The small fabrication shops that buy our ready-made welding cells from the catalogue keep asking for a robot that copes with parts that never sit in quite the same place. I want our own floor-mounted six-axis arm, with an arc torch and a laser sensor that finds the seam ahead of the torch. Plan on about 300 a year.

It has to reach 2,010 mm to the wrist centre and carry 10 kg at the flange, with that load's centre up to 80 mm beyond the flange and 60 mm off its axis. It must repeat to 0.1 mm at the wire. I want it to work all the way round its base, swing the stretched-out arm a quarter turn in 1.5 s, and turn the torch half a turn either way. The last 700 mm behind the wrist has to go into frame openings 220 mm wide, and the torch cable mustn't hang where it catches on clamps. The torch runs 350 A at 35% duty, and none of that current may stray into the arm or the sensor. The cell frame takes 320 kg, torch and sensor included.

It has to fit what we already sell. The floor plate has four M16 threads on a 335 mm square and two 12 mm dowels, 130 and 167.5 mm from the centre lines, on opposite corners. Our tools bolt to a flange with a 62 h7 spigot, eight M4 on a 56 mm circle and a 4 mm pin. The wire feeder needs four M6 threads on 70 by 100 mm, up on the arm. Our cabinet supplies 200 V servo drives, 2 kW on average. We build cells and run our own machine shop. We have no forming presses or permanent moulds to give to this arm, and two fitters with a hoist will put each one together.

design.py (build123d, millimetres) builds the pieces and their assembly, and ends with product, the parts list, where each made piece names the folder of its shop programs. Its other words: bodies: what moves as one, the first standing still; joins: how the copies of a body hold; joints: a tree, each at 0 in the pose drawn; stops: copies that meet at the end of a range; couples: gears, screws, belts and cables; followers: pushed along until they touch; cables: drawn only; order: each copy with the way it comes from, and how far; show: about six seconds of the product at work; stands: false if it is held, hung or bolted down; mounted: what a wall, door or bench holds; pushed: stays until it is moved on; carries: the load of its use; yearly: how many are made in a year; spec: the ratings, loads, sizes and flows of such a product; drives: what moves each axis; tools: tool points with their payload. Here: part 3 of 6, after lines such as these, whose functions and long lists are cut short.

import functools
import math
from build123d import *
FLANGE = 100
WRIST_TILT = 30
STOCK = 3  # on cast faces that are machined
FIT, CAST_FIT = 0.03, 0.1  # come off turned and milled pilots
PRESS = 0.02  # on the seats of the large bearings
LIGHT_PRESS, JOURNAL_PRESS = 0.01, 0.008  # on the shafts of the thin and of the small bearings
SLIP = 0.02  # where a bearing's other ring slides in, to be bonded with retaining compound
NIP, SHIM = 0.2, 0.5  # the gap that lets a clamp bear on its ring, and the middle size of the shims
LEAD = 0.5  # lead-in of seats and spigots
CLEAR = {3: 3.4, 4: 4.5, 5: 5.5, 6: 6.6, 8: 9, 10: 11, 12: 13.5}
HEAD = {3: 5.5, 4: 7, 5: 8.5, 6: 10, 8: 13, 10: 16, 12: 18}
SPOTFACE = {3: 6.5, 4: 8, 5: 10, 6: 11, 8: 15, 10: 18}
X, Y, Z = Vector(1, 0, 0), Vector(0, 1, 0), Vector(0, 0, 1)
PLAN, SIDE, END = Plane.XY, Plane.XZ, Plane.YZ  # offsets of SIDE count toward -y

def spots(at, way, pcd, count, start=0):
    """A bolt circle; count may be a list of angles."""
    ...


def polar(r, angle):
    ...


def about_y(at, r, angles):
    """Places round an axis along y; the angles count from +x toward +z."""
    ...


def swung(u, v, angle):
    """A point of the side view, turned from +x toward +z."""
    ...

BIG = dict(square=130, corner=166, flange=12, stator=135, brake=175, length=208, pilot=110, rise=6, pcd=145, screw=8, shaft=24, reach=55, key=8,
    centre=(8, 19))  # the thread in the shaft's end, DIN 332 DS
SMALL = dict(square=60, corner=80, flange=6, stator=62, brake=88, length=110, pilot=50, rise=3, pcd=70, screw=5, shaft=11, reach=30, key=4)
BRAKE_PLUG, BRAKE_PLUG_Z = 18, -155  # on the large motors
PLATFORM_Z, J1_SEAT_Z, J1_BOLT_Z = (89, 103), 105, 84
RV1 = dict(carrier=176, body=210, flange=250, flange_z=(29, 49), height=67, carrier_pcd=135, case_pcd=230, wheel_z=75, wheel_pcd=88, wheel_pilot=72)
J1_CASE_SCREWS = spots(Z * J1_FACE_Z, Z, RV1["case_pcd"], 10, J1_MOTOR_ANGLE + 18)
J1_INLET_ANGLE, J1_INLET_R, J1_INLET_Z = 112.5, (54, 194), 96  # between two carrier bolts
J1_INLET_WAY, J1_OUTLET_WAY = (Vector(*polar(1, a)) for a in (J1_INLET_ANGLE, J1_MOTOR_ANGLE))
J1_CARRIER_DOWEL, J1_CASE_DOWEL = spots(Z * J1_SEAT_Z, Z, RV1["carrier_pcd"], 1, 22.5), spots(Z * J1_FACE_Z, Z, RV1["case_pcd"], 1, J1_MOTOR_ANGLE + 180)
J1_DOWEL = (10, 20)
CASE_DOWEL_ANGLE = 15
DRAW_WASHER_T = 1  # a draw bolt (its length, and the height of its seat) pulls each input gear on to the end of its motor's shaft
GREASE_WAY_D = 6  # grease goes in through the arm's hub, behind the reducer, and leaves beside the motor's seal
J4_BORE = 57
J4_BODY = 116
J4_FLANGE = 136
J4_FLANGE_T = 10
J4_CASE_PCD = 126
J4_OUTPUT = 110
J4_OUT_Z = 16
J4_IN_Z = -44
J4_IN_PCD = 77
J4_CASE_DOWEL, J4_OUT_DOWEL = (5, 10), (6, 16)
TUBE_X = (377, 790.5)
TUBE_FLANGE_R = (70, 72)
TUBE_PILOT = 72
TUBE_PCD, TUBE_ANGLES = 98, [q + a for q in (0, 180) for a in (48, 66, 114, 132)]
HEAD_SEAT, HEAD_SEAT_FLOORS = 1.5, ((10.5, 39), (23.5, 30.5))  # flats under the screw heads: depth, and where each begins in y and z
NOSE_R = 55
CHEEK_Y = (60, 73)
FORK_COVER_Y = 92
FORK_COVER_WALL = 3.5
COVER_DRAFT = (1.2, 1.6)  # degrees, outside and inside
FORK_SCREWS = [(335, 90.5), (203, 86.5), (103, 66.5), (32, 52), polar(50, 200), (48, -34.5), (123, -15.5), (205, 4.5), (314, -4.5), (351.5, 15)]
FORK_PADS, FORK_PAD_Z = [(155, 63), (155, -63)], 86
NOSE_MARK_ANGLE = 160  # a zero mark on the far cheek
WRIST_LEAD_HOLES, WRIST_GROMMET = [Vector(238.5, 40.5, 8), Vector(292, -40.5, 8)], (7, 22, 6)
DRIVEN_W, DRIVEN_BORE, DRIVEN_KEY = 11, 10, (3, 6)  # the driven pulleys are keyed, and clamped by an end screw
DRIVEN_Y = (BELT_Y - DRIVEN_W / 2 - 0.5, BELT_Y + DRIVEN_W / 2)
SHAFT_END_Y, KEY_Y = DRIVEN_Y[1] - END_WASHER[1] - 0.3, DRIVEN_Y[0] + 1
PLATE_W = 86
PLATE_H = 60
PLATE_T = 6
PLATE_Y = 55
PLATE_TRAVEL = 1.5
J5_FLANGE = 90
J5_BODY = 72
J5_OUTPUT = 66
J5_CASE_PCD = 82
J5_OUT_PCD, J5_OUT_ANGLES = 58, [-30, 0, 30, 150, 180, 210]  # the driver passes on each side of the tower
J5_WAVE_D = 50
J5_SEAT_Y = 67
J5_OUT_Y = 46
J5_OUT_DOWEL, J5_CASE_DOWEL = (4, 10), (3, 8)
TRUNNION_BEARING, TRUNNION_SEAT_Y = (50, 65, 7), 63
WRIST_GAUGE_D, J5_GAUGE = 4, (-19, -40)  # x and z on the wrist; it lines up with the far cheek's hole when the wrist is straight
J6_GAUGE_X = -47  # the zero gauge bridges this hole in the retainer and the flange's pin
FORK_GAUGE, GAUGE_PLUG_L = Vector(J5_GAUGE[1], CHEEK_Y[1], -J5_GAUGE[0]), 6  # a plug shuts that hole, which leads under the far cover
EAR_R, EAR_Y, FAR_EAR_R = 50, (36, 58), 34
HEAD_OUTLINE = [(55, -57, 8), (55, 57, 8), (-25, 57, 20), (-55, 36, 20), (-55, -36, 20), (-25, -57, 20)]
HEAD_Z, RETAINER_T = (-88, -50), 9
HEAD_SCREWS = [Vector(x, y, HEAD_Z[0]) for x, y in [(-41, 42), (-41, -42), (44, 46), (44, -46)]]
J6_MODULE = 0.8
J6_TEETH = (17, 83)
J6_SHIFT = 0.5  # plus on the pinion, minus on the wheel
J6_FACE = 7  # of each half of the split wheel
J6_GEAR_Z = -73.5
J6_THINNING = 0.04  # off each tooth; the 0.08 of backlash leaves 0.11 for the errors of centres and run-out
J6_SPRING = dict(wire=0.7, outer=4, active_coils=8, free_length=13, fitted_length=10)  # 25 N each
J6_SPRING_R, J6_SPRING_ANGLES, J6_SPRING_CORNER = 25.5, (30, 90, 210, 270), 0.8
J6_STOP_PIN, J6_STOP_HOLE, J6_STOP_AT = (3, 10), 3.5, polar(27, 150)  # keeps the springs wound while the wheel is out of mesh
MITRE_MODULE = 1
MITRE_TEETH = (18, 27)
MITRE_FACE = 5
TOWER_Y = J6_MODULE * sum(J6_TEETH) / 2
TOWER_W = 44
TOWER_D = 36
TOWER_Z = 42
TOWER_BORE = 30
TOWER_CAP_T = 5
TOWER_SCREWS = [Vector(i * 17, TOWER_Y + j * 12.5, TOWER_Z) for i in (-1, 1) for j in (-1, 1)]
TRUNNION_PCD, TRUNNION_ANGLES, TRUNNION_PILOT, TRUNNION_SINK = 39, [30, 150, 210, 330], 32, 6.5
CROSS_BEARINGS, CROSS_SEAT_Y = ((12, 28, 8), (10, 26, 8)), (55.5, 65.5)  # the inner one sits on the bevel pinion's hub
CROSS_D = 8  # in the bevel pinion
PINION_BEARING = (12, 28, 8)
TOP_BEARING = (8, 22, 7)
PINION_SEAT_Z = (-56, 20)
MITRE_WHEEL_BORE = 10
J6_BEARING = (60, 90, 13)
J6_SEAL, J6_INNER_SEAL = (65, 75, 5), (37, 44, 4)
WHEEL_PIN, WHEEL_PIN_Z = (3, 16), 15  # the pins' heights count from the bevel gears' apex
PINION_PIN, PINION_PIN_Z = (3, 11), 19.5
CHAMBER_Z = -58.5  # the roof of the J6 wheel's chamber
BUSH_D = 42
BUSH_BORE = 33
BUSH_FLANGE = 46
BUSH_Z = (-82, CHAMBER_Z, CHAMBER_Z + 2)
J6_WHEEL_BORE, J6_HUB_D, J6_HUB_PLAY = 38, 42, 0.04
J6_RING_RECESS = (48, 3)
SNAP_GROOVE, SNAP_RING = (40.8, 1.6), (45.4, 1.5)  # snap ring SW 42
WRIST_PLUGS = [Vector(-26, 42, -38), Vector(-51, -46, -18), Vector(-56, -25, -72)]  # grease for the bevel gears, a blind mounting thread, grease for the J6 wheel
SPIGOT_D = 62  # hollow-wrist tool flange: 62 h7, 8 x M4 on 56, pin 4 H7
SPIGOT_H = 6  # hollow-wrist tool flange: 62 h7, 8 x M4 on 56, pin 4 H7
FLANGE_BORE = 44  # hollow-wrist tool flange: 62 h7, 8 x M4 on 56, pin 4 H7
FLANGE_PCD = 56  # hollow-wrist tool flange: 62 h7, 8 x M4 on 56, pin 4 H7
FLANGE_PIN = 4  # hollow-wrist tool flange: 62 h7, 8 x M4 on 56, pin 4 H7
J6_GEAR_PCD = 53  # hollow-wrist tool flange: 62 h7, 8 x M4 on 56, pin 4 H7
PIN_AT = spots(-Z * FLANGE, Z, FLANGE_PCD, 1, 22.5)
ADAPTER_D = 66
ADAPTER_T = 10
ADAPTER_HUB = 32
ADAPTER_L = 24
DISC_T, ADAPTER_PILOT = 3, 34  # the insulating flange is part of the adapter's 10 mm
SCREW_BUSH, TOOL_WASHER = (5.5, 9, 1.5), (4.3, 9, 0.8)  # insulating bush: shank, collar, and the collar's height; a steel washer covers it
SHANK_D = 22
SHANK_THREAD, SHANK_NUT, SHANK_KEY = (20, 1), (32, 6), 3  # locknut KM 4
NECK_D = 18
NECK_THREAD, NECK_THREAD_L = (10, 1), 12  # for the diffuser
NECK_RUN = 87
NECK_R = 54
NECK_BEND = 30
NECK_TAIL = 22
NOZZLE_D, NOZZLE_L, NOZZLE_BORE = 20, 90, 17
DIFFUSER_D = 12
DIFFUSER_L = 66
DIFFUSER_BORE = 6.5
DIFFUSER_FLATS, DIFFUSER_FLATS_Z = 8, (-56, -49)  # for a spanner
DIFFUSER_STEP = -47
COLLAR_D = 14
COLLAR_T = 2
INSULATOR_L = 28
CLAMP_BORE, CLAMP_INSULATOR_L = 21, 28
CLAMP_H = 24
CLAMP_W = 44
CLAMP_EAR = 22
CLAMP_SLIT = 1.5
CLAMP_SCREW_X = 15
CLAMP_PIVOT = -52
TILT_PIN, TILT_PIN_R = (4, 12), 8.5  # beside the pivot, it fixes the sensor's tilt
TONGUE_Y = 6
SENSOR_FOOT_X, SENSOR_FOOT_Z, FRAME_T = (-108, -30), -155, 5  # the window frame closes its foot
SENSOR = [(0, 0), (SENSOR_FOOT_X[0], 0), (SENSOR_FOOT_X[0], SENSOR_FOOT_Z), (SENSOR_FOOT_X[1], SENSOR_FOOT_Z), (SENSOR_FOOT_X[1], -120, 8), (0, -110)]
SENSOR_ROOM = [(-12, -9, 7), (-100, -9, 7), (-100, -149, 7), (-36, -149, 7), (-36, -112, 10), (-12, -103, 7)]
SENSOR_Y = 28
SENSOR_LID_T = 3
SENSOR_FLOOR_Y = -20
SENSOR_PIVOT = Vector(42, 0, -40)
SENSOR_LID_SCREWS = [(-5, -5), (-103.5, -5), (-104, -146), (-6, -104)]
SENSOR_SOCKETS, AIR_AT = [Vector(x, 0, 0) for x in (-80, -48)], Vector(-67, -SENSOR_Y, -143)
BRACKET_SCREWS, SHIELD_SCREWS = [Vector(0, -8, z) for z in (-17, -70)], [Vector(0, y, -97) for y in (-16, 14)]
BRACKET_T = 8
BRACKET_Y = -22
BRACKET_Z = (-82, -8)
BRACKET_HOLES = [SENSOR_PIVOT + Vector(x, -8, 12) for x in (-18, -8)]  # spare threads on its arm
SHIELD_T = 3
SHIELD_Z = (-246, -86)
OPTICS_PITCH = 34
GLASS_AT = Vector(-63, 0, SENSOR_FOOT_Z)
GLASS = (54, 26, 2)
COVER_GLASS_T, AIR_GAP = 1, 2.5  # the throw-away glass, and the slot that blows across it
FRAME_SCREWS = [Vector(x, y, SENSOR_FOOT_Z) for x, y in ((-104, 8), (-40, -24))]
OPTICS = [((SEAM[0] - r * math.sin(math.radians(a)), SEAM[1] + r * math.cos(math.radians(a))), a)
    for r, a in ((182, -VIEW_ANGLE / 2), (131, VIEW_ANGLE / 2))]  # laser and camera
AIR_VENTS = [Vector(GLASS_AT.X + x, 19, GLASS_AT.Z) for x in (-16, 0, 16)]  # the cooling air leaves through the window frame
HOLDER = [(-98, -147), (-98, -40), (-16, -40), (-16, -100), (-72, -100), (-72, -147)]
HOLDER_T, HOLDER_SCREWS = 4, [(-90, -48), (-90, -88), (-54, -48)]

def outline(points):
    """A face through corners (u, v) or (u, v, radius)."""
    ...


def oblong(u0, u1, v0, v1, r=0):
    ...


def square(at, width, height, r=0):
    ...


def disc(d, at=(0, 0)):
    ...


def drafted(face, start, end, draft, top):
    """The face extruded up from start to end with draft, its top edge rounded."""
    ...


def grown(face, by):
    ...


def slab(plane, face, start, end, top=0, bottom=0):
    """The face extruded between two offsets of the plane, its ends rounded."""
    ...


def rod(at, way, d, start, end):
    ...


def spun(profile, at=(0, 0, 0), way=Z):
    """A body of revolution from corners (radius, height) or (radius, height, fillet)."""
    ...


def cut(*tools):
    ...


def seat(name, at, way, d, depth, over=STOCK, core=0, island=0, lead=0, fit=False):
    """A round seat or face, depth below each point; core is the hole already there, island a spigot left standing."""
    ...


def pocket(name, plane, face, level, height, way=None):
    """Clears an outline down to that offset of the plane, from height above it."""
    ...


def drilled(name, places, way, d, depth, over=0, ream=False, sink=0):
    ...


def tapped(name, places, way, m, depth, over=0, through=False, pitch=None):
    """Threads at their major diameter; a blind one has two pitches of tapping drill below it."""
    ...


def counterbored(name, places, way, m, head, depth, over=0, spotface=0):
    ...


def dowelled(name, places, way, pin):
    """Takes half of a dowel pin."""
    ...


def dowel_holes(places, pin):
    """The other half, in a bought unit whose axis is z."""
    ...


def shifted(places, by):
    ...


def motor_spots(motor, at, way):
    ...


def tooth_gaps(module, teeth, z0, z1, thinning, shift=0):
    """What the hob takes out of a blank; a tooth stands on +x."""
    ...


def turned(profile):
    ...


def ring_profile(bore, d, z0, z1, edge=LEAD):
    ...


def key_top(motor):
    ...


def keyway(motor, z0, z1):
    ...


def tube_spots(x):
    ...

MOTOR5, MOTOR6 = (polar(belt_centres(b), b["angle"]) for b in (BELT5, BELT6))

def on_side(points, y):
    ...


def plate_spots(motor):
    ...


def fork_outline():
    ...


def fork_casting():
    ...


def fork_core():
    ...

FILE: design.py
def make_fork():
    with BuildPart() as fork:
        add(fork_casting())
        cut(fork_core())
        for way, motor in ((-Y, MOTOR5), (Y, MOTOR6)):
            pocket("cover face", SIDE, oblong(-75, 400, -85, 115, 10), -way.Y * CHEEK_Y[1], STOCK, way)
            pocket("motor plate seat", SIDE, square(motor, PLATE_W + 4, 64, 5), -way.Y * PLATE_Y, CHEEK_Y[1] - PLATE_Y, way)
            tapped("plate screw", on_side(plate_spots(motor), way.Y * PLATE_Y), way, 4, 8)
            tapped("cover screw", on_side(FORK_SCREWS, way.Y * CHEEK_Y[1]), way, 4, 7.5)
        seat("J5 flange recess", -Y * CHEEK_Y[1], -Y, J5_FLANGE + 0.4, CHEEK_Y[1] - J5_SEAT_Y, over=0, core=J5_BODY - 2 * STOCK)
        seat("J5 pilot", -Y * J5_SEAT_Y, -Y, J5_BODY, J5_SEAT_Y - CHEEK_Y[0] + 0.5, over=0, core=J5_BODY - 2 * STOCK, lead=LEAD, fit=True)
        tapped("J5 case screw", spots(-Y * J5_SEAT_Y, Y, J5_CASE_PCD, 8), -Y, 3, J5_SEAT_Y - CHEEK_Y[0], through=True)
        seat("bearing seat", Y * CHEEK_Y[1], Y, TRUNNION_BEARING[1] + SLIP, CHEEK_Y[1] - CHEEK_Y[0] + 0.5, over=0, core=TRUNNION_BEARING[1] - 2 * STOCK,
            lead=LEAD, fit=True)
        dowelled("dowel", about_y(-Y * J5_SEAT_Y, J5_CASE_PCD / 2, [22.5]), -Y, J5_CASE_DOWEL)
        drilled("gauge", [FORK_GAUGE], Y, WRIST_GAUGE_D, CHEEK_Y[1] - CHEEK_Y[0] + 0.5, ream=True)
        seat("tube face", X * TUBE_X[0], X, 2 * TUBE_FLANGE_R[0] + 6, 0, core=50)
        seat("tube pilot", X * TUBE_X[0], X, TUBE_PILOT, 4.5, over=0, core=50, lead=LEAD, fit=True)
        tapped("tube screw", tube_spots(TUBE_X[0]), X, 6, 15.5)
        dowelled("dowel", [Vector(TUBE_X[0], TUBE_PCD / 2, 0)], X, J4_OUT_DOWEL)
        tapped("clip screw", [Vector(x, y, FORK_PAD_Z) for x, y in FORK_PADS], Z, 5, 7)
        drilled("lead hole", WRIST_LEAD_HOLES, -Z, WRIST_GROMMET[1], WRIST_GROMMET[2] + 1)
        drilled("zero mark", about_y(Y * (CHEEK_Y[1] - 5), NOSE_R, [NOSE_MARK_ANGLE]), swung(1, 0, NOSE_MARK_ANGLE), WRIST_GAUGE_D, 4, over=0.5)
    return fork.part


COVER_DEEP, COVER_SEAT, NOTCH_R = FORK_COVER_Y - CHEEK_Y[1], 6, SPOTFACE[4] / 2


@functools.cache
def fork_cover_casting(hand):
    """Open side down; hand 1 is the near cover, -1 the far one."""
    with BuildPart() as body:
        add(drafted(fork_outline(), 0, COVER_DEEP, COVER_DRAFT[0], 5))
        add(slab(PLAN, fork_outline(), -STOCK, 0))
        if hand < 0:
            mirror(about=Plane.XZ, mode=Mode.REPLACE)
    return body.part


@functools.cache
def fork_cover_core(hand):
    with BuildPart() as core:
        add(drafted(grown(fork_outline(), -3.8), -STOCK, COVER_DEEP - FORK_COVER_WALL, COVER_DRAFT[1], 2))
        cut(*[spun([(0, -STOCK - 1), (6.8, -STOCK - 1), (7.5, COVER_DEEP), (0, COVER_DEEP)], (x, z, 0)) for x, z in FORK_SCREWS])
        if hand < 0:
            mirror(about=Plane.XZ, mode=Mode.REPLACE)
    return core.part


def fork_cover(hand):
    with BuildPart() as cover:
        add(fork_cover_casting(hand))
        cut(fork_cover_core(hand))
        pocket("joint face", PLAN, oblong(-75, 380, -115, 115, 10), 0, STOCK, -Z)
        for x, z in FORK_SCREWS:  # each head lies in a notch that is open to the rim
            out = fork_outline().outer_wire().closest_points((x, z, 0))[0] - Vector(x, z)
            notch = Pos(x, hand * z) * Rot(0, 0, hand * math.degrees(math.atan2(out.Y, out.X))) * oblong(-NOTCH_R, 14, -NOTCH_R, NOTCH_R, NOTCH_R - 0.2)
            pocket("screw notch", PLAN, notch, COVER_SEAT, COVER_DEEP - COVER_SEAT)
        drilled("cover screw", [Vector(x, hand * z, COVER_SEAT) for x, z in FORK_SCREWS], Z, CLEAR[4], COVER_SEAT)
    return cover.part


def make_near_fork_cover():
    return fork_cover(1)


def make_far_fork_cover():
    return fork_cover(-1)


def make_motor_plate():
    with BuildPart() as plate:
        with BuildSketch():
            RectangleRounded(PLATE_W, PLATE_H, 5)
            with Locations(*[(x + math.copysign(10 - PLATE_TRAVEL, x), z) for x, z in plate_spots((0, 0))]):
                SlotCenterToCenter(20, CLEAR[4], mode=Mode.SUBTRACT)  # open slots: the plate slides to tension the belt
            Circle(SMALL["pilot"] / 2 + 0.15, mode=Mode.SUBTRACT)
        extrude(amount=PLATE_T)
        tapped("motor screw", motor_spots(SMALL, Z * PLATE_T, Z), Z, 5, PLATE_T, through=True)
    return plate.part


# ================================================================ wrist
def head_outline():
    with BuildSketch() as head:
        add(outline(HEAD_OUTLINE))
        add([disc(16, (p.X, p.Y)) for p in HEAD_SCREWS[:2]])
        fillet([v for v in head.vertices() if any(abs(math.hypot(v.X - p.X, v.Y - p.Y) - 8) < 0.01 for p in HEAD_SCREWS[:2])], 7)
    return head.face()


def ear(r, foot):
    with BuildSketch() as side:
        add(disc(2 * r))
        add(outline([(-0.97 * r, -0.2 * r), (-foot, HEAD_Z[1] - 8), (foot, HEAD_Z[1] - 8), (0.97 * r, -0.2 * r)]))
    return side.face()

@functools.cache
def wrist_body_casting():
    with BuildPart() as body:
        add(slab(PLAN, outline(HEAD_OUTLINE), HEAD_Z[0] + NIP - STOCK, HEAD_Z[1], top=6))
        add([spun([(0, NIP - STOCK), (8, NIP - STOCK), (8, 22, 5), (0, 22)], p) for p in HEAD_SCREWS[:2]])
        add(slab(SIDE, ear(EAR_R, 30), EAR_Y[0], EAR_Y[1] + 2, bottom=5))
        add(slab(SIDE, ear(FAR_EAR_R, 30), -EAR_Y[1] - 2, -EAR_Y[1] + 13, top=3))
        add(slab(PLAN, square((0, TOWER_Y), TOWER_W, TOWER_D, 4), HEAD_Z[1] - 8, TOWER_Z + STOCK))
        add([rod(p, X, 15, -1, 16) for p in WRIST_PLUGS])
        add(slab(END, oblong(TOWER_Y - 7, TOWER_Y + 3, HEAD_Z[1] - 6, -2, 4.5), -TOWER_W / 2 - 3, 2 - TOWER_W / 2, bottom=2))  # rib on the tower
    return body.part


@functools.cache
def wrist_body_core():
    roof, hole = CHAMBER_Z - 2, BUSH_D / 2 - STOCK
    with BuildPart() as core:
        add(spun([(0, HEAD_Z[0] - 20), (J6_BEARING[1] / 2 - 4, HEAD_Z[0] - 20), (J6_BEARING[1] / 2 - 4, J6_TOP_Z + 4), (38, roof, 3), (hole, roof),
            (hole, HEAD_Z[1] + 12), (0, HEAD_Z[1] + 12)]))
        add(rod((0, TOWER_Y, 0), Z, 20, J6_TOP_Z - 1, PINION_SEAT_Z[0] + 6))
        add(rod((0, TOWER_Y, 0), Z, TOWER_BORE - 2 * STOCK, PINION_SEAT_Z[0] + 4, TOWER_Z + 20))
    return core.part


def make_wrist_body():
    with BuildPart() as wrist:
        add(wrist_body_casting())
        cut(wrist_body_core())
        tower, face, inside = Vector(0, TOWER_Y, TOWER_Z), Z * (HEAD_Z[0] + NIP), -EAR_Y[0] - HEAD_SEAT
        bore = TOWER_Z - PINION_SEAT_Z[0] - PINION_BEARING[2] - 2
        pocket("head face", PLAN, square((0, 0), 150, 150, 10), face.Z, STOCK, -Z)
        seat("bearing seat", face, -Z, J6_BEARING[1] - PRESS, J6_BEARING[2] - NIP, over=0, core=J6_BEARING[1] - 8, lead=LEAD, fit=True)
        seat("chamber roof", Z * CHAMBER_Z, -Z, 72, 0, core=BUSH_D - 2 * STOCK)
        seat("bush face", Z * CHAMBER_Z, -Z, BUSH_FLANGE + 1, BUSH_Z[2] - CHAMBER_Z, over=0, core=BUSH_D - 2 * STOCK)
        seat("bush seat", Z * BUSH_Z[2], -Z, BUSH_D, HEAD_Z[1] - BUSH_Z[2] + 1, over=0, core=BUSH_D - 2 * STOCK, lead=LEAD, fit=True)
        tapped("retainer screw", shifted(HEAD_SCREWS, Z * NIP), -Z, 5, 11)
        seat("tower top", tower, Z, 62, 0, core=TOWER_BORE - 2 * STOCK)
        seat("tower bore", tower, Z, TOWER_BORE, bore, over=0, core=TOWER_BORE - 2 * STOCK, lead=LEAD, fit=True)
        seat("pinion bearing seat", tower - Z * bore, Z, PINION_BEARING[1] + SLIP, PINION_BEARING[2] + 2 + SHIM, over=0, core=20, lead=LEAD, fit=True)
        tapped("cap screw", TOWER_SCREWS, Z, 3, 8)
        for way in (-Y, Y):
            pocket("ear face", SIDE, oblong(-70, 70, -75, 70, 10), -way.Y * EAR_Y[1], 2, way)
        seat("J5 output seat", -Y * EAR_Y[1], -Y, J5_OUTPUT, EAR_Y[1] - J5_OUT_Y, over=0, lead=LEAD, fit=True)
        pocket("J5 screw seat", PLAN, oblong(-70, 70, inside, inside + 22, 10), -22, EAR_R + 22)
        drilled("J5 output screw", about_y(-Y * J5_OUT_Y, J5_OUT_PCD / 2, J5_OUT_ANGLES), -Y, CLEAR[4], J5_OUT_Y + inside + 0.5)
        drilled("driver way", about_y(Y * EAR_Y[1], J5_OUT_PCD / 2, J5_OUT_ANGLES), Y, 5, TOWER_D + 2)  # past the tower and through its rib
        dowelled("J5 dowel", about_y(-Y * J5_OUT_Y, J5_OUT_PCD / 2, [270]), -Y, J5_OUT_DOWEL)
        drilled("gauge", on_side([J5_GAUGE], EAR_Y[1]), Y, WRIST_GAUGE_D, 6, ream=True)
        seat("trunnion seat", Y * EAR_Y[1], Y, TRUNNION_PILOT, 3.5, over=0, lead=LEAD, fit=True)
        seat("bevel way", Y * (EAR_Y[1] - 3.5), Y, 23, 6, over=0)
        tapped("trunnion screw", spots(Y * EAR_Y[1], Y, TRUNNION_PCD, TRUNNION_ANGLES), Y, 4, 9)
        seat("plug face", WRIST_PLUGS, -X, 16, 0, over=7)
        drilled("grease way", WRIST_PLUGS[::2], -X, 3, 27)
        tapped("grease plug", WRIST_PLUGS, -X, 6, 10)
    return wrist.part


def make_bearing_retainer():
    with BuildPart() as retainer:
        add(slab(PLAN, head_outline(), -RETAINER_T, 0))
        seat("relief", Vector(), Z, J6_BEARING[1] - 10, 1, over=0)
        seat("seal seat", -Z, Z, J6_SEAL[1], J6_SEAL[2], over=0, lead=LEAD, fit=True)
        seat("flange way", -Z * (1 + J6_SEAL[2]), Z, J6_SEAL[0] + 3, RETAINER_T - J6_SEAL[2] - 0.5, over=0)
        counterbored("retainer screw", [Vector(p.X, p.Y, -RETAINER_T) for p in HEAD_SCREWS], -Z, 5, 5, RETAINER_T)
        drilled("gauge", [Vector(J6_GAUGE_X, 0, -RETAINER_T)], -Z, WRIST_GAUGE_D, 6, ream=True)
    return retainer.part


def tower_outline():
    return square((0, 0), TOWER_W, TOWER_D, 4)


def make_tower_cap():
    with BuildPart() as cap:
        spigot = TOWER_Z - PINION_SEAT_Z[1]
        add(slab(PLAN, tower_outline(), -spigot, TOWER_CAP_T))
        seat("spigot", -Z * spigot, -Z, 64, spigot, over=0, island=TOWER_BORE - FIT, lead=LEAD, fit=True)
        seat("bearing seat", -Z * spigot, -Z, TOP_BEARING[1] + SLIP, TOP_BEARING[2] + SHIM, over=0, lead=0.3, fit=True)
        seat("relief", -Z * (spigot - TOP_BEARING[2] - SHIM), -Z, 16, 2, over=0)
        counterbored("cap screw", [Vector(p.X, p.Y - TOWER_Y, TOWER_CAP_T) for p in TOWER_SCREWS], Z, 3, 2, TOWER_CAP_T)
    return cap.part


def bevel_toe(teeth, mate):
    """From the apex to the front face of a J6 bevel gear."""
    cone, length = math.atan2(teeth, mate), MITRE_MODULE * math.hypot(teeth, mate) / 2
    return (1 - MITRE_FACE / length) * (length * math.cos(cone) + 1.25 * MITRE_MODULE * math.sin(cone))


def pressed(d):
    return (d + JOURNAL_PRESS) / 2


# At the 24 N m peak the bevel teeth carry 430 N, which puts 950 N on the inner cross bearing (static rating 2,360 N) and 650 N on the outer (1,960 N).
TRUNNION_R, CROSS_SEAT_R = (TRUNNION_BEARING[0] + LIGHT_PRESS) / 2, [(size[1] + SLIP) / 2 for size in CROSS_BEARINGS]
COLLAR_Y = CROSS_SEAT_Y[0] + CROSS_BEARINGS[0][2]
TRUNNION = [(CROSS_SEAT_R[0] + 0.3, EAR_Y[1] - 3), (TRUNNION_PILOT / 2 - LEAD, EAR_Y[1] - 3), (TRUNNION_PILOT / 2 - FIT / 2, EAR_Y[1] - 2.5),
    (TRUNNION_PILOT / 2 - FIT / 2, EAR_Y[1]), (TRUNNION_R - LEAD, EAR_Y[1]), (TRUNNION_R, EAR_Y[1] + LEAD),
    (TRUNNION_R, TRUNNION_SEAT_Y + TRUNNION_BEARING[2]), (27, TRUNNION_SEAT_Y + TRUNNION_BEARING[2]), (27, CHEEK_Y[1]),
    (CROSS_SEAT_R[1] + 0.3, CHEEK_Y[1]), (CROSS_SEAT_R[1], CHEEK_Y[1] - 0.3), (CROSS_SEAT_R[1], CROSS_SEAT_Y[1]), (11, CROSS_SEAT_Y[1]),
    (11, COLLAR_Y + SHIM), (CROSS_SEAT_R[0], COLLAR_Y + SHIM), (CROSS_SEAT_R[0], EAR_Y[1] - 2.7)]
CROSS_SHAFT_Y, DRIVEN_R, COLLAR_R = 50, (DRIVEN_BORE - LIGHT_PRESS) / 2, CROSS_BEARINGS[0][0] / 2 - 0.05
CROSS_SHAFT = [(0, CROSS_SHAFT_Y), (CROSS_D / 2 - LEAD, CROSS_SHAFT_Y), (pressed(CROSS_D), CROSS_SHAFT_Y + LEAD), (pressed(CROSS_D), COLLAR_Y),
    (COLLAR_R, COLLAR_Y), (COLLAR_R, CROSS_SEAT_Y[1] - SHIM), (pressed(DRIVEN_BORE), CROSS_SEAT_Y[1] - SHIM), (pressed(DRIVEN_BORE), DRIVEN_Y[0] - 0.5),
    (DRIVEN_R, DRIVEN_Y[0]), (DRIVEN_R, SHAFT_END_Y - LEAD), (DRIVEN_R - LEAD, SHAFT_END_Y), (0, SHAFT_END_Y)]
KEY_SEAT_R = DRIVEN_BORE / 2 - 1.8  # DIN 6885, 3 x 3
J6_PINION_R, J6_PINION_TOP, CENTRE_HOLE = J6_MODULE * (J6_TEETH[0] / 2 + 1 + J6_SHIFT), PINION_SEAT_Z[1] + TOP_BEARING[2], 2
J6_PINION_Z, PINION_JOURNAL_Z, MITRE_SEAT_Z = J6_GEAR_Z - 0.5, PINION_SEAT_Z[0] + PINION_BEARING[2], bevel_toe(*MITRE_TEETH[::-1])
PINION_BODY_R = PINION_BEARING[0] / 2 - 0.05
J6_PINION = [(0, J6_PINION_Z), (J6_PINION_R - 1, J6_PINION_Z), (J6_PINION_R, J6_PINION_Z + 1), (J6_PINION_R, PINION_SEAT_Z[0]),
    (pressed(PINION_BEARING[0]), PINION_SEAT_Z[0]),
    (pressed(PINION_BEARING[0]), PINION_JOURNAL_Z), (PINION_BODY_R, PINION_JOURNAL_Z + 1), (PINION_BODY_R, MITRE_SEAT_Z),
    (pressed(MITRE_WHEEL_BORE), MITRE_SEAT_Z), (pressed(MITRE_WHEEL_BORE), PINION_SEAT_Z[1] - LEAD), (MITRE_WHEEL_BORE / 2 - LEAD, PINION_SEAT_Z[1]),
    (pressed(TOP_BEARING[0]), PINION_SEAT_Z[1]), (pressed(TOP_BEARING[0]), J6_PINION_TOP - LEAD), (TOP_BEARING[0] / 2 - LEAD, J6_PINION_TOP),
    (CENTRE_HOLE / math.sqrt(3), J6_PINION_TOP), (0, J6_PINION_TOP - CENTRE_HOLE)]
CABLE_BUSH = [(BUSH_BORE / 2, BUSH_Z[0]), (J6_INNER_SEAL[0] / 2 - 1, BUSH_Z[0]), (J6_INNER_SEAL[0] / 2, BUSH_Z[0] + 4), (J6_INNER_SEAL[0] / 2, BUSH_Z[1]),
    (BUSH_FLANGE / 2, BUSH_Z[1]), (BUSH_FLANGE / 2, BUSH_Z[2]), ((BUSH_D - FIT) / 2, BUSH_Z[2]), ((BUSH_D - FIT) / 2, HEAD_Z[1] - LEAD),
    (BUSH_D / 2 - LEAD, HEAD_Z[1]), (BUSH_BORE / 2 + 3, HEAD_Z[1]), (BUSH_BORE / 2, HEAD_Z[1] - 6)]
# The J6 wheel is a scissor gear. Its ring turns on its hub, and four springs press the two against opposite flanks of the pinion with 2.6 N m,
# more than the tool's weight asks (1.6 N m). The ring gives way to run-out; the wheel alone carries the larger torques.
J6_TOP_Z, J6_SPLIT_Z, J6_WHEEL_R = HEAD_Z[0] + J6_BEARING[2], J6_GEAR_Z + J6_FACE, J6_MODULE * (J6_TEETH[1] / 2 + 1 - J6_SHIFT)
J6_WHEEL_TOP, J6_JOURNAL_R, J6_HUB_R = J6_SPLIT_Z + J6_FACE, (J6_BEARING[0] + LIGHT_PRESS) / 2, (J6_HUB_D - J6_HUB_PLAY) / 2
J6_FLANGE_TOP, SNAP_Z = J6_TOP_Z - 3, J6_WHEEL_TOP - J6_RING_RECESS[1]
J6_WHEEL_Z = J6_FLANGE_TOP + NIP
J6_WHEEL = [(J6_INNER_SEAL[1] / 2 + 0.3, J6_WHEEL_Z), (J6_BEARING[0] / 2 - LEAD, J6_WHEEL_Z), (J6_BEARING[0] / 2, J6_WHEEL_Z + LEAD),
    (J6_BEARING[0] / 2, J6_TOP_Z), (31.5, J6_TOP_Z), (31.5, J6_GEAR_Z), (J6_WHEEL_R, J6_GEAR_Z), (J6_WHEEL_R, J6_SPLIT_Z), (J6_HUB_R, J6_SPLIT_Z),
    (J6_HUB_R, J6_WHEEL_TOP - 0.3), (J6_HUB_R - 0.3, J6_WHEEL_TOP), (J6_WHEEL_BORE / 2, J6_WHEEL_TOP), (J6_WHEEL_BORE / 2, J6_WHEEL_Z + J6_INNER_SEAL[2]),
    (J6_INNER_SEAL[1] / 2, J6_WHEEL_Z + J6_INNER_SEAL[2]), (J6_INNER_SEAL[1] / 2, J6_WHEEL_Z + 0.3)]
J6_WHEEL_RING = [(J6_HUB_D / 2 + LEAD, J6_SPLIT_Z), (J6_WHEEL_R, J6_SPLIT_Z), (J6_WHEEL_R, J6_WHEEL_TOP), (J6_RING_RECESS[0] / 2, J6_WHEEL_TOP),
    (J6_RING_RECESS[0] / 2, SNAP_Z), (J6_HUB_D / 2, SNAP_Z), (J6_HUB_D / 2, J6_SPLIT_Z + LEAD)]
J6_SET = math.degrees(J6_THINNING / (J6_MODULE * J6_TEETH[1] / 2))  # how far the springs turn each half
J6_WHEEL_SCREWS, J6_WHEEL_SINK = spots(Z * J6_SPLIT_Z, Z, J6_GEAR_PCD, 6), 3.2
J6_POCKET_DEEP = J6_SPRING["outer"] / 2 + 0.1
TOOL_FLANGE = [(FLANGE_BORE / 2 + LEAD, -FLANGE), (SPIGOT_D / 2 - 0.3, -FLANGE), (SPIGOT_D / 2 - FIT / 2, 0.3 - FLANGE),
    (SPIGOT_D / 2 - FIT / 2, SPIGOT_H - FLANGE), (J6_SEAL[0] / 2 - LEAD, SPIGOT_H - FLANGE), (J6_SEAL[0] / 2, SPIGOT_H + LEAD - FLANGE),
    (J6_SEAL[0] / 2, HEAD_Z[0]), (J6_JOURNAL_R, HEAD_Z[0]), (J6_JOURNAL_R, J6_FLANGE_TOP - LEAD), (J6_BEARING[0] / 2 - LEAD, J6_FLANGE_TOP),
    (FLANGE_BORE / 2, J6_FLANGE_TOP), (FLANGE_BORE / 2, LEAD - FLANGE)]


def make_trunnion():
    with BuildPart() as trunnion:
        add(spun(TRUNNION))
        counterbored("trunnion screw", spots(Z * CHEEK_Y[1], Z, TRUNNION_PCD, TRUNNION_ANGLES), Z, 4, TRUNNION_SINK, CHEEK_Y[1] - EAR_Y[1])
    return trunnion.part


def make_cross_shaft():
    with BuildPart() as shaft:
        add(spun(CROSS_SHAFT))
        with BuildSketch(END.offset(KEY_SEAT_R)):
            with Locations((0, KEY_Y + DRIVEN_KEY[1] / 2)):
                SlotOverall(DRIVEN_KEY[1] + 0.2, DRIVEN_KEY[0], rotation=90)
        extrude(amount=DRIVEN_KEY[0], mode=Mode.SUBTRACT)
        tapped("end screw", [Z * SHAFT_END_Y], Z, 4, 8.5)
        drilled("cross pin", [Vector(-CROSS_D / 2, 0, TOWER_Y + PINION_PIN_Z)], -X, PINION_PIN[0], CROSS_D + 2, over=0.5, ream=True)
    return shaft.part


def make_cable_bush():
    """Guards the torch cable; the J6 wheel's inner seal runs on it."""
    return turned(CABLE_BUSH)


def make_j6_pinion():
    with BuildPart() as pinion:
        add(spun(J6_PINION))
        cut(tooth_gaps(J6_MODULE, J6_TEETH[0], J6_PINION_Z, PINION_SEAT_Z[0], J6_THINNING, J6_SHIFT))
        drilled("cross pin", [Vector(-MITRE_WHEEL_BORE / 2, 0, WHEEL_PIN_Z)], -X, WHEEL_PIN[0], MITRE_WHEEL_BORE + 2, over=0.5, ream=True)
    return pinion.part


def spring_pockets(side):
    """Half of each spring lies in the wheel (side 1) and half in the ring (-1); each seats one end, and has room for the free spring."""
    w, seat_at = J6_SPRING["outer"] / 2 + J6_SPRING_CORNER, side * J6_SPRING["fitted_length"] / 2
    room = oblong(J6_SPRING_R - w, J6_SPRING_R + w, seat_at - side * (J6_SPRING["free_length"] + 0.5), seat_at, J6_SPRING_CORNER)
    for angle in J6_SPRING_ANGLES:
        pocket("spring pocket", PLAN, Rot(0, 0, angle - side * J6_SET) * room, J6_SPLIT_Z - side * J6_POCKET_DEEP, J6_POCKET_DEEP, Z * side)


def make_j6_wheel():
    with BuildPart() as wheel:
        add(spun(J6_WHEEL))
        cut(Pos(0, 0, SNAP_Z) * make_washer(SNAP_GROOVE[0], J6_RING_RECESS[0], SNAP_GROOVE[1]))
        cut(tooth_gaps(J6_MODULE, J6_TEETH[1], J6_GEAR_Z, J6_SPLIT_Z, J6_THINNING, -J6_SHIFT))
        counterbored("wheel screw", J6_WHEEL_SCREWS, Z, 3, J6_WHEEL_SINK, J6_SPLIT_Z - J6_WHEEL_Z)
        drilled("stop pin", [Vector(*J6_STOP_AT, J6_SPLIT_Z)], Z, J6_STOP_PIN[0], J6_STOP_PIN[1] / 2 + 1, ream=True)
        spring_pockets(1)
    return wheel.part


def make_j6_wheel_ring():
    with BuildPart() as ring:
        add(spun(J6_WHEEL_RING))
        cut(tooth_gaps(J6_MODULE, J6_TEETH[1], J6_SPLIT_Z, J6_WHEEL_TOP, J6_THINNING, -J6_SHIFT))
        drilled("stop pin", [Vector(*J6_STOP_AT, J6_SPLIT_Z)], -Z, J6_STOP_HOLE, J6_FACE)
        spring_pockets(-1)
    return ring.part


def make_j6_wheel_spring():
    return make_washer(J6_SPRING["outer"] - 2 * J6_SPRING["wire"], J6_SPRING["outer"], J6_SPRING["fitted_length"])


def make_tool_flange():
    with BuildPart() as flange:
        add(spun(TOOL_FLANGE))
        tapped("tool screw", spots(-Z * FLANGE, Z, FLANGE_PCD, 8), -Z, 4, 9)
        drilled("tool pin", PIN_AT, -Z, FLANGE_PIN, 8, ream=True)
        tapped("wheel screw", spots(Z * J6_FLANGE_TOP, Z, J6_GEAR_PCD, 6), Z, 3, 6.5)
    return flange.part


# ================================================================ torch
ADAPTER = [(SHANK_D / 2 + LEAD, -ADAPTER_L), (ADAPTER_HUB / 2 - 1, -ADAPTER_L), (ADAPTER_HUB / 2, 1 - ADAPTER_L), (ADAPTER_HUB / 2, -ADAPTER_T - 3),
    (ADAPTER_HUB / 2 + 3, -ADAPTER_T), (ADAPTER_D / 2 - LEAD, -ADAPTER_T), (ADAPTER_D / 2, LEAD - ADAPTER_T), (ADAPTER_D / 2, -DISC_T),
    ((ADAPTER_PILOT - FIT) / 2, -DISC_T), ((ADAPTER_PILOT - FIT) / 2, 2.5), (ADAPTER_PILOT / 2 - LEAD, 3), (SHANK_D / 2, 3), (SHANK_D / 2, LEAD - ADAPTER_L)]
INSULATING_FLANGE = [(ADAPTER_PILOT / 2 + LEAD, -DISC_T), (ADAPTER_D / 2, -DISC_T), (ADAPTER_D / 2, 0), ((FLANGE_BORE - CAST_FIT) / 2, 0),
    ((FLANGE_BORE - CAST_FIT) / 2, 2.5), (FLANGE_BORE / 2 - LEAD, 3), (ADAPTER_PILOT / 2 + FIT, 3), (ADAPTER_PILOT / 2 + FIT, LEAD - DISC_T)]
ADAPTER_SCREWS, SHANK_KEYED = spots(-Z * ADAPTER_T, Z, FLANGE_PCD, 8), dict(shaft=SHANK_D, key=SHANK_KEY)
NECK_END = Vector(NECK_R * (1 - math.cos(math.radians(NECK_BEND))) + NECK_TAIL * math.sin(math.radians(NECK_BEND)), 0,
    -NECK_RUN - NECK_R * math.sin(math.radians(NECK_BEND)) - NECK_TAIL * math.cos(math.radians(NECK_BEND)))
NECK_THREAD_R = NECK_THREAD[0] / 2
DIFFUSER = [(2.5, -DIFFUSER_L), (4.5, -DIFFUSER_L), (5, 0.5 - DIFFUSER_L), (5, -INSULATOR_L - 2), (DIFFUSER_D / 2, -INSULATOR_L - 1),
    (DIFFUSER_D / 2, -COLLAR_T), (COLLAR_D / 2, -COLLAR_T), (COLLAR_D / 2, 0), (NECK_THREAD_R, 0), (NECK_THREAD_R, NECK_THREAD_L - LEAD),
    (NECK_THREAD_R - LEAD, NECK_THREAD_L), (DIFFUSER_BORE / 2, NECK_THREAD_L), (DIFFUSER_BORE / 2, DIFFUSER_STEP), (2.5, DIFFUSER_STEP - 0.3)]
INSULATOR = [(DIFFUSER_D / 2, -INSULATOR_L), (NOZZLE_BORE / 2 - LEAD, -INSULATOR_L), (NOZZLE_BORE / 2 + 0.04, LEAD - INSULATOR_L),
    (NOZZLE_BORE / 2 + 0.04, -2), (NOZZLE_D / 2 - 0.5, -2), (NOZZLE_D / 2 - 0.5, 0), (COLLAR_D / 2 + 0.15, 0), (COLLAR_D / 2 + 0.15, -2 * COLLAR_T),
             (DIFFUSER_D / 2, -2 * COLLAR_T)]
CLAMP_INSULATOR = ring_profile(NECK_D + 0.1, CLAMP_BORE - 0.05, -CLAMP_INSULATOR_L / 2, CLAMP_INSULATOR_L / 2, 0.3)
NOZZLE = [(NOZZLE_BORE / 2, -NOZZLE_L), (NOZZLE_D / 2 - LEAD, -NOZZLE_L), (NOZZLE_D / 2, LEAD - NOZZLE_L), (NOZZLE_D / 2, -2), (NOZZLE_BORE / 2, -2)]


def make_torch_adapter():
    with BuildPart() as adapter:
        add(spun(ADAPTER))
        cut(keyway(SHANK_KEYED, -ADAPTER_L, 3))
        drilled("tool screw", ADAPTER_SCREWS, -Z, SCREW_BUSH[0] + 0.1, ADAPTER_T - DISC_T)
        drilled("tool pin", shifted(PIN_AT, Z * (FLANGE - DISC_T)), Z, FLANGE_PIN, 4.5, ream=True)  # blind: it keeps the pin in
    return adapter.part


def make_insulating_flange():
    """With the screws' bushes and the ceramic pin, it parts the whole torch from the robot."""
    with BuildPart() as flange:
        add(spun(INSULATING_FLANGE))
        drilled("tool screw", shifted(ADAPTER_SCREWS, Z * ADAPTER_T), Z, CLEAR[4], DISC_T)
        drilled("tool pin", shifted(PIN_AT, Z * FLANGE), Z, FLANGE_PIN + 0.1, DISC_T)
    return flange.part


def make_clamp_insulator():
    """Keeps the welding current from the sensor."""
    return turned(CLAMP_INSULATOR)


def make_gas_diffuser():
    with BuildPart() as diffuser:
        add(spun(DIFFUSER))
        tapped("contact tip", [-Z * DIFFUSER_L], -Z, 6, 9)
        drilled("gas holes", [Vector(5, 0, z) for z in (-36, -43)], X, 3, 10)
        for way in (Y, -Y):
            pocket("spanner flat", SIDE, oblong(-14, 14, *DIFFUSER_FLATS_Z), -way.Y * DIFFUSER_FLATS / 2, 1, way)
    return diffuser.part


def make_nozzle_insulator():
    return turned(INSULATOR)


def make_nozzle():
    return turned(NOZZLE)


# ================================================================ seam sensor
CLAMP_SCREW = Vector(CLAMP_SCREW_X, -CLAMP_W / 2, 0)


def clamp_outline():
    w = CLAMP_W / 2
    return outline([(CLAMP_EAR, -w, 2), (CLAMP_EAR, w, 2), (CLAMP_PIVOT - 12, w, 2), (CLAMP_PIVOT - 12, TONGUE_Y, 2), (-26, TONGUE_Y, 7),
        (-26, -w, 4)])


def make_sensor_clamp():
    with BuildPart() as clamp:
        add(slab(PLAN, clamp_outline(), -CLAMP_H / 2, CLAMP_H / 2))
        seat("neck seat", Z * CLAMP_H / 2, Z, CLAMP_BORE, CLAMP_H, over=0, lead=LEAD, fit=True)
        seat("hinge relief", Vector(-CLAMP_BORE / 2 - 3, 0, CLAMP_H / 2), Z, 9, CLAMP_H, over=0)  # lets the slit close
        cut(slab(PLAN, oblong(0, CLAMP_EAR, -CLAMP_SLIT / 2, CLAMP_SLIT / 2), -CLAMP_H, CLAMP_H))
        counterbored("clamp screw", [CLAMP_SCREW], -Y, 5, 6, (CLAMP_W - CLAMP_SLIT) / 2)
        tapped("clamp thread", [CLAMP_SCREW + Y * (CLAMP_W + CLAMP_SLIT) / 2], -Y, 5, 13)
        drilled("pivot", [Vector(CLAMP_PIVOT, CLAMP_W / 2, 0)], Y, CLEAR[6], CLAMP_W / 2 - TONGUE_Y)
        dowelled("tilt pin", [Vector(CLAMP_PIVOT, TONGUE_Y, 0) + swung(-TILT_PIN_R, 0, WRIST_TILT)], -Y, TILT_PIN)
    return clamp.part


def bracket_outline():
    x, z = SENSOR_PIVOT.X + 12, SENSOR_PIVOT.Z
    return outline([(0, BRACKET_Z[0]), (BRACKET_T, BRACKET_Z[0]), (BRACKET_T, z - 12, 7), (x, z - 12, 10), (x, z + 12, 10), (BRACKET_T, z + 12, 7),
        (BRACKET_T, BRACKET_Z[1]), (0, BRACKET_Z[1])])


def make_sensor_bracket():
    with BuildPart() as bracket:
        add(slab(SIDE, bracket_outline(), -TONGUE_Y, -BRACKET_Y))
        tapped("pivot", [SENSOR_PIVOT + Y * TONGUE_Y], Y, 6, 16)
        dowelled("tilt pin", [SENSOR_PIVOT + Vector(-TILT_PIN_R, TONGUE_Y, 0)], Y, TILT_PIN)
        seat("lightening", Vector(21, BRACKET_Y, SENSOR_PIVOT.Z), -Y, 14, 20, over=0)
        drilled("sensor screw", BRACKET_SCREWS, -X, CLEAR[5], BRACKET_T)
        tapped("spare thread", BRACKET_HOLES, Z, 3, 3)
    return bracket.part


def make_sensor_housing():
    with BuildPart() as housing:
        rim = SENSOR_Y - SENSOR_LID_T
        add(slab(SIDE, outline(SENSOR), -rim, SENSOR_Y))
        pocket("room", SIDE, outline(SENSOR_ROOM), -SENSOR_FLOOR_Y, rim - SENSOR_FLOOR_Y, Y)
        tapped("lid screw", on_side(SENSOR_LID_SCREWS, rim), Y, 3, 7)
        tapped("holder screw", on_side(HOLDER_SCREWS, SENSOR_FLOOR_Y), Y, 3, 5)
        tapped("air inlet", [AIR_AT], -Y, 5, SENSOR_Y + SENSOR_FLOOR_Y, through=True)
        drilled("air vent", AIR_VENTS, -Z, 3, 9)
        tapped("socket", SENSOR_SOCKETS, Z, 12, 9, through=True, pitch=1)
        tapped("bracket screw", BRACKET_SCREWS, X, 5, 8.5)
        tapped("shield screw", SHIELD_SCREWS, X, 3, 7)
        pocket("window seat", PLAN, square((GLASS_AT.X, 0), GLASS[0] + 0.4, GLASS[1] + 0.4, 4.5), GLASS_AT.Z + GLASS[2], GLASS[2], -Z)
        pocket("window", PLAN, square((GLASS_AT.X, 0), GLASS[0] - 8, GLASS[1] - 8, 4.5), GLASS_AT.Z + 8, 8 - GLASS[2], -Z)
        tapped("frame screw", FRAME_SCREWS, -Z, 3, 6)
    return housing.part


def frame_outline():
    return oblong(*SENSOR_FOOT_X, -SENSOR_Y, SENSOR_Y)


def make_window_frame():
    """Two screws free it and its cover glass; the air from the vents sweeps across the glass."""
    with BuildPart() as holder:
        add(slab(PLAN, frame_outline(), -FRAME_T, 0))
        pocket("glass seat", PLAN, square((GLASS_AT.X, 0), GLASS[0] + 0.4, GLASS[1] + 0.4, 4.5), -COVER_GLASS_T - 0.1, COVER_GLASS_T + 0.1)
        pocket("air slot", PLAN, oblong(GLASS_AT.X - 20, GLASS_AT.X + 20, 0, AIR_VENTS[0].Y + 3.5, 4.5), -COVER_GLASS_T - AIR_GAP, COVER_GLASS_T + AIR_GAP)
        pocket("window", PLAN, square((GLASS_AT.X, 0), GLASS[0] - 8, GLASS[1] - 8, 4.5), -FRAME_T - 0.5, FRAME_T + 0.5)
        drilled("frame screw", [Vector(p.X, p.Y) for p in FRAME_SCREWS], Z, CLEAR[3], FRAME_T)
    return holder.part


def make_sensor_lid():
    with BuildPart() as lid:
        add(slab(PLAN, outline(SENSOR), 0, SENSOR_LID_T))
        cut(*[rod((*p, 0), Z, CLEAR[3], 0, SENSOR_LID_T) for p in SENSOR_LID_SCREWS])
    return lid.part


def optics_spots():
    """Two screws each for the laser and the camera, which both look at the seam."""
    return [(x + u, z + v) for (x, z), a in OPTICS for u, v in (polar(OPTICS_PITCH / 2, a + 90), polar(OPTICS_PITCH / 2, a - 90))]


def make_optics_holder():
    with BuildPart() as holder:
        add(slab(PLAN, outline([(*p, 3) for p in HOLDER]), 0, HOLDER_T))
        cut(*[rod((*p, 0), Z, CLEAR[3], 0, HOLDER_T) for p in HOLDER_SCREWS])
        tapped("module screw", [Vector(*p, HOLDER_T) for p in optics_spots()], Z, 3, HOLDER_T, through=True)
    return holder.part


def make_spatter_shield():
    with BuildPart() as shield:
        w, (tip, top) = SENSOR_Y, SHIELD_Z
        # Its lower end is a right-angled point, which fits between the plates of a fillet weld
        add(slab(PLAN, outline([(-w, top, 2), (-w, tip + w, 2), (0, tip, 2), (w, tip + w, 2), (w, top, 2)]), 0, SHIELD_T))
        cut(*[rod((p.Y, p.Z, 0), Z, CLEAR[3], 0, SHIELD_T) for p in SHIELD_SCREWS])
    return shield.part


# ================================================================ bought parts
def hexagon(across, z0, z1):
    return slab(PLAN, outline([polar(across / math.sqrt(3), 60 * k) for k in range(6)]), z0, z1)


KEY = {3: 2.5, 4: 3, 5: 4, 6: 5, 8: 6, 10: 8, 12: 10}


def shank(m, length):
    tip = min(0.12 * m, 0.6)
    return [(0, -length), (m / 2 - tip, -length), (m / 2, tip - length)]


@functools.cache
def make_screw(kind, m, length):
    r = HEAD[m] / 2
    with BuildPart() as screw:
        if kind == "ISO4762":
            add(spun([*shank(m, length), (m / 2, 0), (r, 0), (r, 0.9 * m), (r - 0.1 * m, m), (0, m)]))
            cut(hexagon(KEY[m], 0.45 * m, m))
        elif kind == "ISO10642":
            add(spun([*shank(m, length), (m / 2, -0.62 * m), (1.12 * m, 0), (0, 0)]))
            cut(hexagon(0.6 * m, -0.45 * m, 0))
        elif kind == "ISO4017":
            add([spun([*shank(m, length), (m / 2, 0), (0, 0)]), hexagon(HEAD[m], 0, {6: 4, 10: 6.4}[m])])
        else:
            add(spun([*shank(m, length), (m / 2, 0), (0, 0)]))
            cut(hexagon(m / 2, -0.4 * length, 0))
    return screw.part


def motor_section(m, z0, z1, relief=True):
    side = m["square"]
    with BuildSketch() as section:
        Rectangle(side, side)
        Circle(m["corner"] / 2, mode=Mode.INTERSECT)
        if relief:
            reach = m["pcd"] / math.sqrt(8) - HEAD[m["screw"]] / 2 - 1
            add([oblong(i * reach, i * side, j * reach, j * side, 0.5 * m["screw"]) for i in (-1, 1) for j in (-1, 1)], mode=Mode.SUBTRACT)
    return slab(PLAN, section.face(), z0, z1)


def make_motor_stator(m):
    with BuildPart() as stator:
        add([motor_section(m, -m["flange"], 0, False), motor_section(m, -m["stator"], -m["flange"]),
            rod((0, 0, 0), Z, m["pilot"] - FIT, 0, m["rise"])])
        cut(rod((0, 0, 0), Z, m["shaft"] + 0.1, -m["stator"], m["rise"]), rod((0, 0, 0), Z, m["square"] / 2 + 1, 8 - m["stator"], -m["flange"] - 4))
        cut(*[rod(p, Z, CLEAR[m["screw"]], -m["flange"], 0) for p in motor_spots(m, Vector(), Z)])
        if m is not SMALL:
            add(slab(PLAN, square((0, -m["square"] / 2 - 11), 28, 26, 3), 14 - m["stator"], 42 - m["stator"]))  # keyed power plug; on J3 it also feeds the brake
    return stator.part

def make_motor_rotor(m):
    with BuildPart() as rotor:
        r, core = m["shaft"] / 2, m["square"] / 4
        add(spun([(0, -m["brake"] - 6), (r, -m["brake"] - 6), (r, 8.5 - m["stator"]), (core, 8.5 - m["stator"]), (core, -m["flange"] - 4.5),
            (r, -m["flange"] - 4.5), (r, m["reach"] - LEAD), (r - LEAD, m["reach"]), (0, m["reach"])]))
        add(slab(PLAN, oblong(0, key_top(m), 0.01 - m["key"] / 2, m["key"] / 2 - 0.01), 0.45 * m["reach"], m["reach"] - 2))  # DIN 6885 key
        if "centre" in m:
            cut(rod(Z * m["reach"], -Z, m["centre"][0], 0, m["centre"][1]))
    return rotor.part


def make_motor_brake(m):
    with BuildPart() as brake:
        add(motor_section(m, -m["brake"], -m["stator"]))
        cut(rod((0, 0, 0), Z, m["shaft"] + 0.1, -m["brake"], 0))
        if m is BIG:  # keyed two-pole plug
            add(slab(PLAN, square((0, 1 - (m["square"] + BRAKE_PLUG) / 2), BRAKE_PLUG, BRAKE_PLUG + 2, 3), BRAKE_PLUG_Z - BRAKE_PLUG / 2, BRAKE_PLUG_Z + BRAKE_PLUG / 2))
    return brake.part


def make_motor_encoder(m):
    with BuildPart() as encoder:
        if m is SMALL:
            add(motor_section(m, -m["length"], -m["brake"]))
            cut(slab(PLAN, oblong(2, 18, -31, -24), 4 - m["length"], -m["brake"] - 4))  # keyed socket for power, brake and encoder
        else:
            add(slab(PLAN, disc(0.7 * m["square"]), -m["length"], -m["brake"], bottom=6))
            add(slab(PLAN, square((0, -0.35 * m["square"] - 4), 20, 20, 3), 6 - m["length"], 26 - m["length"]))  # keyed encoder plug
        cut(rod((0, 0, 0), Z, m["shaft"] + 2, -m["brake"] - 8, 0))
    return encoder.part


def race(r, z):
    """A row of rollers on a reducer's main bearing, going up."""
    return [(r, z - 4), (r + 4, z), (r, z + 4)]


def make_j1_carrier():
    r = (RV1["carrier"] - FIT) / 2
    with BuildPart() as carrier:
        add(spun([(32, 0), (r - LEAD, 0), (r, LEAD), *race(r, 20), *race(r, 56), (r, RV1["height"] - 1), (37, RV1["height"] - 1),
            *race(37, 55)[::-1], (37, 44), (32, 44)]))
        cut(*[rod(p, Z, 12, 0, 23) for p in spots(Vector(), Z, RV1["carrier_pcd"], 8)], *dowel_holes(shifted(J1_CARRIER_DOWEL, -Z * J1_SEAT_Z), J1_DOWEL))
        cut(rod(J1_INLET_WAY * J1_INLET_R[0], Z, GREASE_WAY_D, 0, RV1["height"]))
    return carrier.part


def cycloidal_case(rv, start):
    r, body, (z0, z1) = rv["carrier"] / 2 + 0.1, (rv["body"] - FIT) / 2, rv["flange_z"]
    skirt = [(body, start), (body, z0)] if start < z0 else []
    return spun([(r, start), *skirt, (rv["flange"] / 2, z0), (rv["flange"] / 2, z1), (body, z1), (body, rv["height"] - LEAD),
        (body - LEAD, rv["height"]), (r, rv["height"]), *race(r, rv["height"] - 11)[::-1], *race(r, 20)[::-1]])


def make_j1_case():
    with BuildPart() as case:
        add(cycloidal_case(RV1, 11))
        cut(*[rod((p.X, p.Y, 0), Z, CLEAR[10], 20, 60) for p in J1_CASE_SCREWS], *dowel_holes(shifted(J1_CASE_DOWEL, -Z * J1_SEAT_Z), J1_DOWEL))
    return case.part


def make_j1_input():
    top, pilot = RV1["wheel_z"], (RV1["wheel_pilot"] - FIT) / 2
    with BuildPart() as shaft:
        add(spun([(31.5, 44.2), (36.9, 44.2), *race(36.9, 55), (36.9, top - 8), (51, top - 8), (51, top), (pilot, top), (pilot, top + 4.5),
            (pilot - LEAD, top + 5), (31.5, top + 5)]))
        cut(*[rod(p, Z, 6, -8, 0) for p in spots(Z * top, Z, RV1["wheel_pcd"], 6)])
    return shaft.part


def grease_passages(rv):
    return [rod(p, Z, 6, 0, rv["height"]) for p in spots(Vector(), Z, rv["hub"] + 2, 3, 15)]


def make_cycloidal_carrier(rv):
    r = (rv["carrier"] - FIT) / 2
    with BuildPart() as carrier:
        add(spun([(rv["hub"] / 2 + 0.2, 0), (r - LEAD, 0), (r, LEAD), *race(r, 20), *race(r, rv["height"] - 11), (r, rv["height"] - 2),
            (13, rv["height"] - 2), (13, 34), (rv["hub"] / 2 + 0.2, 34)]))
        cut(*[rod(p, Z, rv["carrier_m"], 0, 2 * rv["carrier_m"]) for p in spots(Vector(), Z, rv["carrier_pcd"], rv["carrier_n"])])
        cut(*dowel_holes(spots(Vector(), Z, 2 * rv["dowels"][0], rv["dowels"][1]), rv["dowel"]), *grease_passages(rv))
    return carrier.part


def case_spots(rv):
    return spots(Z * (rv["flange_z"][0] + rv["case_m"] + 0.5), Z, rv["case_pcd"], rv["case_n"])


def make_cycloidal_case(rv):
    with BuildPart() as case:
        add([cycloidal_case(rv, rv["flange_z"][0]), rod((0, 0, 0), Z, rv["carrier"] + 2, rv["height"] - 1.5, rv["height"])])
        cut(*[rod(p, Z, CLEAR[rv["case_m"]], 0, 20) for p in case_spots(rv)])
        cut(*[rod(p, -Z, HEAD[rv["case_m"]] + 0.8, 0, 12) for p in case_spots(rv)])
        cut(*dowel_holes(spots(Z * rv["flange_z"][1], Z, rv["case_pcd"], 1, CASE_DOWEL_ANGLE), rv["case_dowel"]), *grease_passages(rv))
    return case.part


def make_input_gear(rv):
    m, r, bolt = rv["motor"], rv["hub"] / 2, rv["motor"]["centre"][0]
    start, end = rv["motor_z"] + m["rise"] + 1.5, rv["motor_z"] + m["reach"]
    with BuildPart() as gear:
        add(spun([(m["shaft"] / 2, start), (r - 1, start), (r, start + 2), (r, 31), (r - 1, 33.8), (12.5, 33.8), (12.5, rv["height"] - 2.5),
            (0, rv["height"] - 2.5), (0, end), (m["shaft"] / 2, end)]))
        cut(keyway(m, start, end), rod((0, 0, 0), Z, CLEAR[bolt], end, rv["height"]), rod((0, 0, 0), Z, SPOTFACE[bolt], rv["draw_bolt"][1], rv["height"]))
    return gear.part


def make_draw_washer(rv):
    bolt = rv["motor"]["centre"][0]
    return make_washer(bolt + 0.2, HEAD[bolt], DRAW_WASHER_T)


def make_j4_case():
    r, body = J4_OUTPUT / 2 + 0.1, (J4_BODY - FIT) / 2
    with BuildPart() as case:
        add(spun([(43.2, -38), (body - LEAD, -38), (body, -37.5), (body, 0), (J4_FLANGE / 2, 0), (J4_FLANGE / 2, J4_FLANGE_T - 0.5),
            (r, J4_FLANGE_T - 0.5), (r, 6), (r + 1.5, 4.5), (r, 3), (r, -8.2), (43.2, -8.2)]))
        for p in spots(Z * 4, Z, J4_CASE_PCD, 8, 22.5):
            cut(rod(p, Z, CLEAR[5], -4, 0), rod(p, Z, HEAD[5] + 0.4, 0, 8))
        cut(*dowel_holes([X * J4_CASE_PCD / 2], J4_CASE_DOWEL))
    return case.part


def make_j4_output():
    r = (J4_OUTPUT - FIT) / 2
    with BuildPart() as output:
        add(spun([(J4_BORE / 2, -8), (r, -8), (r, 3), (r + 1.5, 4.5), (r, 6), (r, J4_OUT_Z - LEAD), (r - LEAD, J4_OUT_Z), (J4_BORE / 2, J4_OUT_Z)]))
        cut(*[rod(p, -Z, 6, 0, 16.5) for p in spots(Z * J4_OUT_Z, Z, TUBE_PCD, TUBE_ANGLES)], *dowel_holes([Vector(TUBE_PCD / 2, 0, J4_OUT_Z)], J4_OUT_DOWEL))
    return output.part


def make_j4_wave_generator():
    with BuildPart() as generator:
        add(spun([(31, J4_IN_Z), (43, J4_IN_Z), (43, -8.4), (J4_BORE / 2, -8.4), (J4_BORE / 2, J4_IN_Z + 2.5), (31, J4_IN_Z + 2.5)]))
        cut(*[rod(p, Z, 4, 0, 10) for p in spots(Z * J4_IN_Z, Z, J4_IN_PCD, 6)])
    return generator.part


J5_SEAT_Z, J5_TOP_Z = J5_SEAT_Y - J5_OUT_Y, CHEEK_Y[1] - J5_OUT_Y
J5_CASE_SCREWS, J5_OUT_SCREWS = spots(Z * (J5_TOP_Z - 3.2), Z, J5_CASE_PCD, 8), spots(Vector(), Z, J5_OUT_PCD, J5_OUT_ANGLES)


def make_j5_case():
    r, body, low = J5_OUTPUT / 2 + 0.1, (J5_BODY - FIT) / 2, CHEEK_Y[0] - J5_OUT_Y
    with BuildPart() as case:
        add(spun([(r, low), (body - LEAD, low), (body, low + LEAD), (body, J5_SEAT_Z), (J5_FLANGE / 2, J5_SEAT_Z), (J5_FLANGE / 2, J5_TOP_Z),
            (r, J5_TOP_Z), (r, 25.5), (r + 2, 23.5), (r, 21.5)]))
        for p in J5_CASE_SCREWS:
            cut(rod(p, Z, CLEAR[3], -4, 0), rod(p, Z, HEAD[3] + 0.4, 0, 4))
        cut(*dowel_holes(spots(Z * J5_SEAT_Z, Z, J5_CASE_PCD, 1, 22.5), J5_CASE_DOWEL))
    return case.part


def make_j5_output():
    """Its blind threads lie outside the flexspline."""
    r, room = (J5_OUTPUT - FIT) / 2, J5_WAVE_D / 2 + 0.2
    with BuildPart() as output:
        add(spun([(0, 0), (r - LEAD, 0), (r, LEAD), (r, 21.5), (r + 2, 23.5), (r, 25.5), (r, J5_TOP_Z - 0.5), (room - 4, J5_TOP_Z - 0.5),
            (room - 4, J5_TOP_Z - 2.5), (room, J5_TOP_Z - 2.5), (room, 6), (0, 6)]))
        cut(*[rod(p, Z, 4, 0, 9) for p in J5_OUT_SCREWS], *dowel_holes(spots(Vector(), Z, J5_OUT_PCD, 1, 270), J5_OUT_DOWEL))
    return output.part
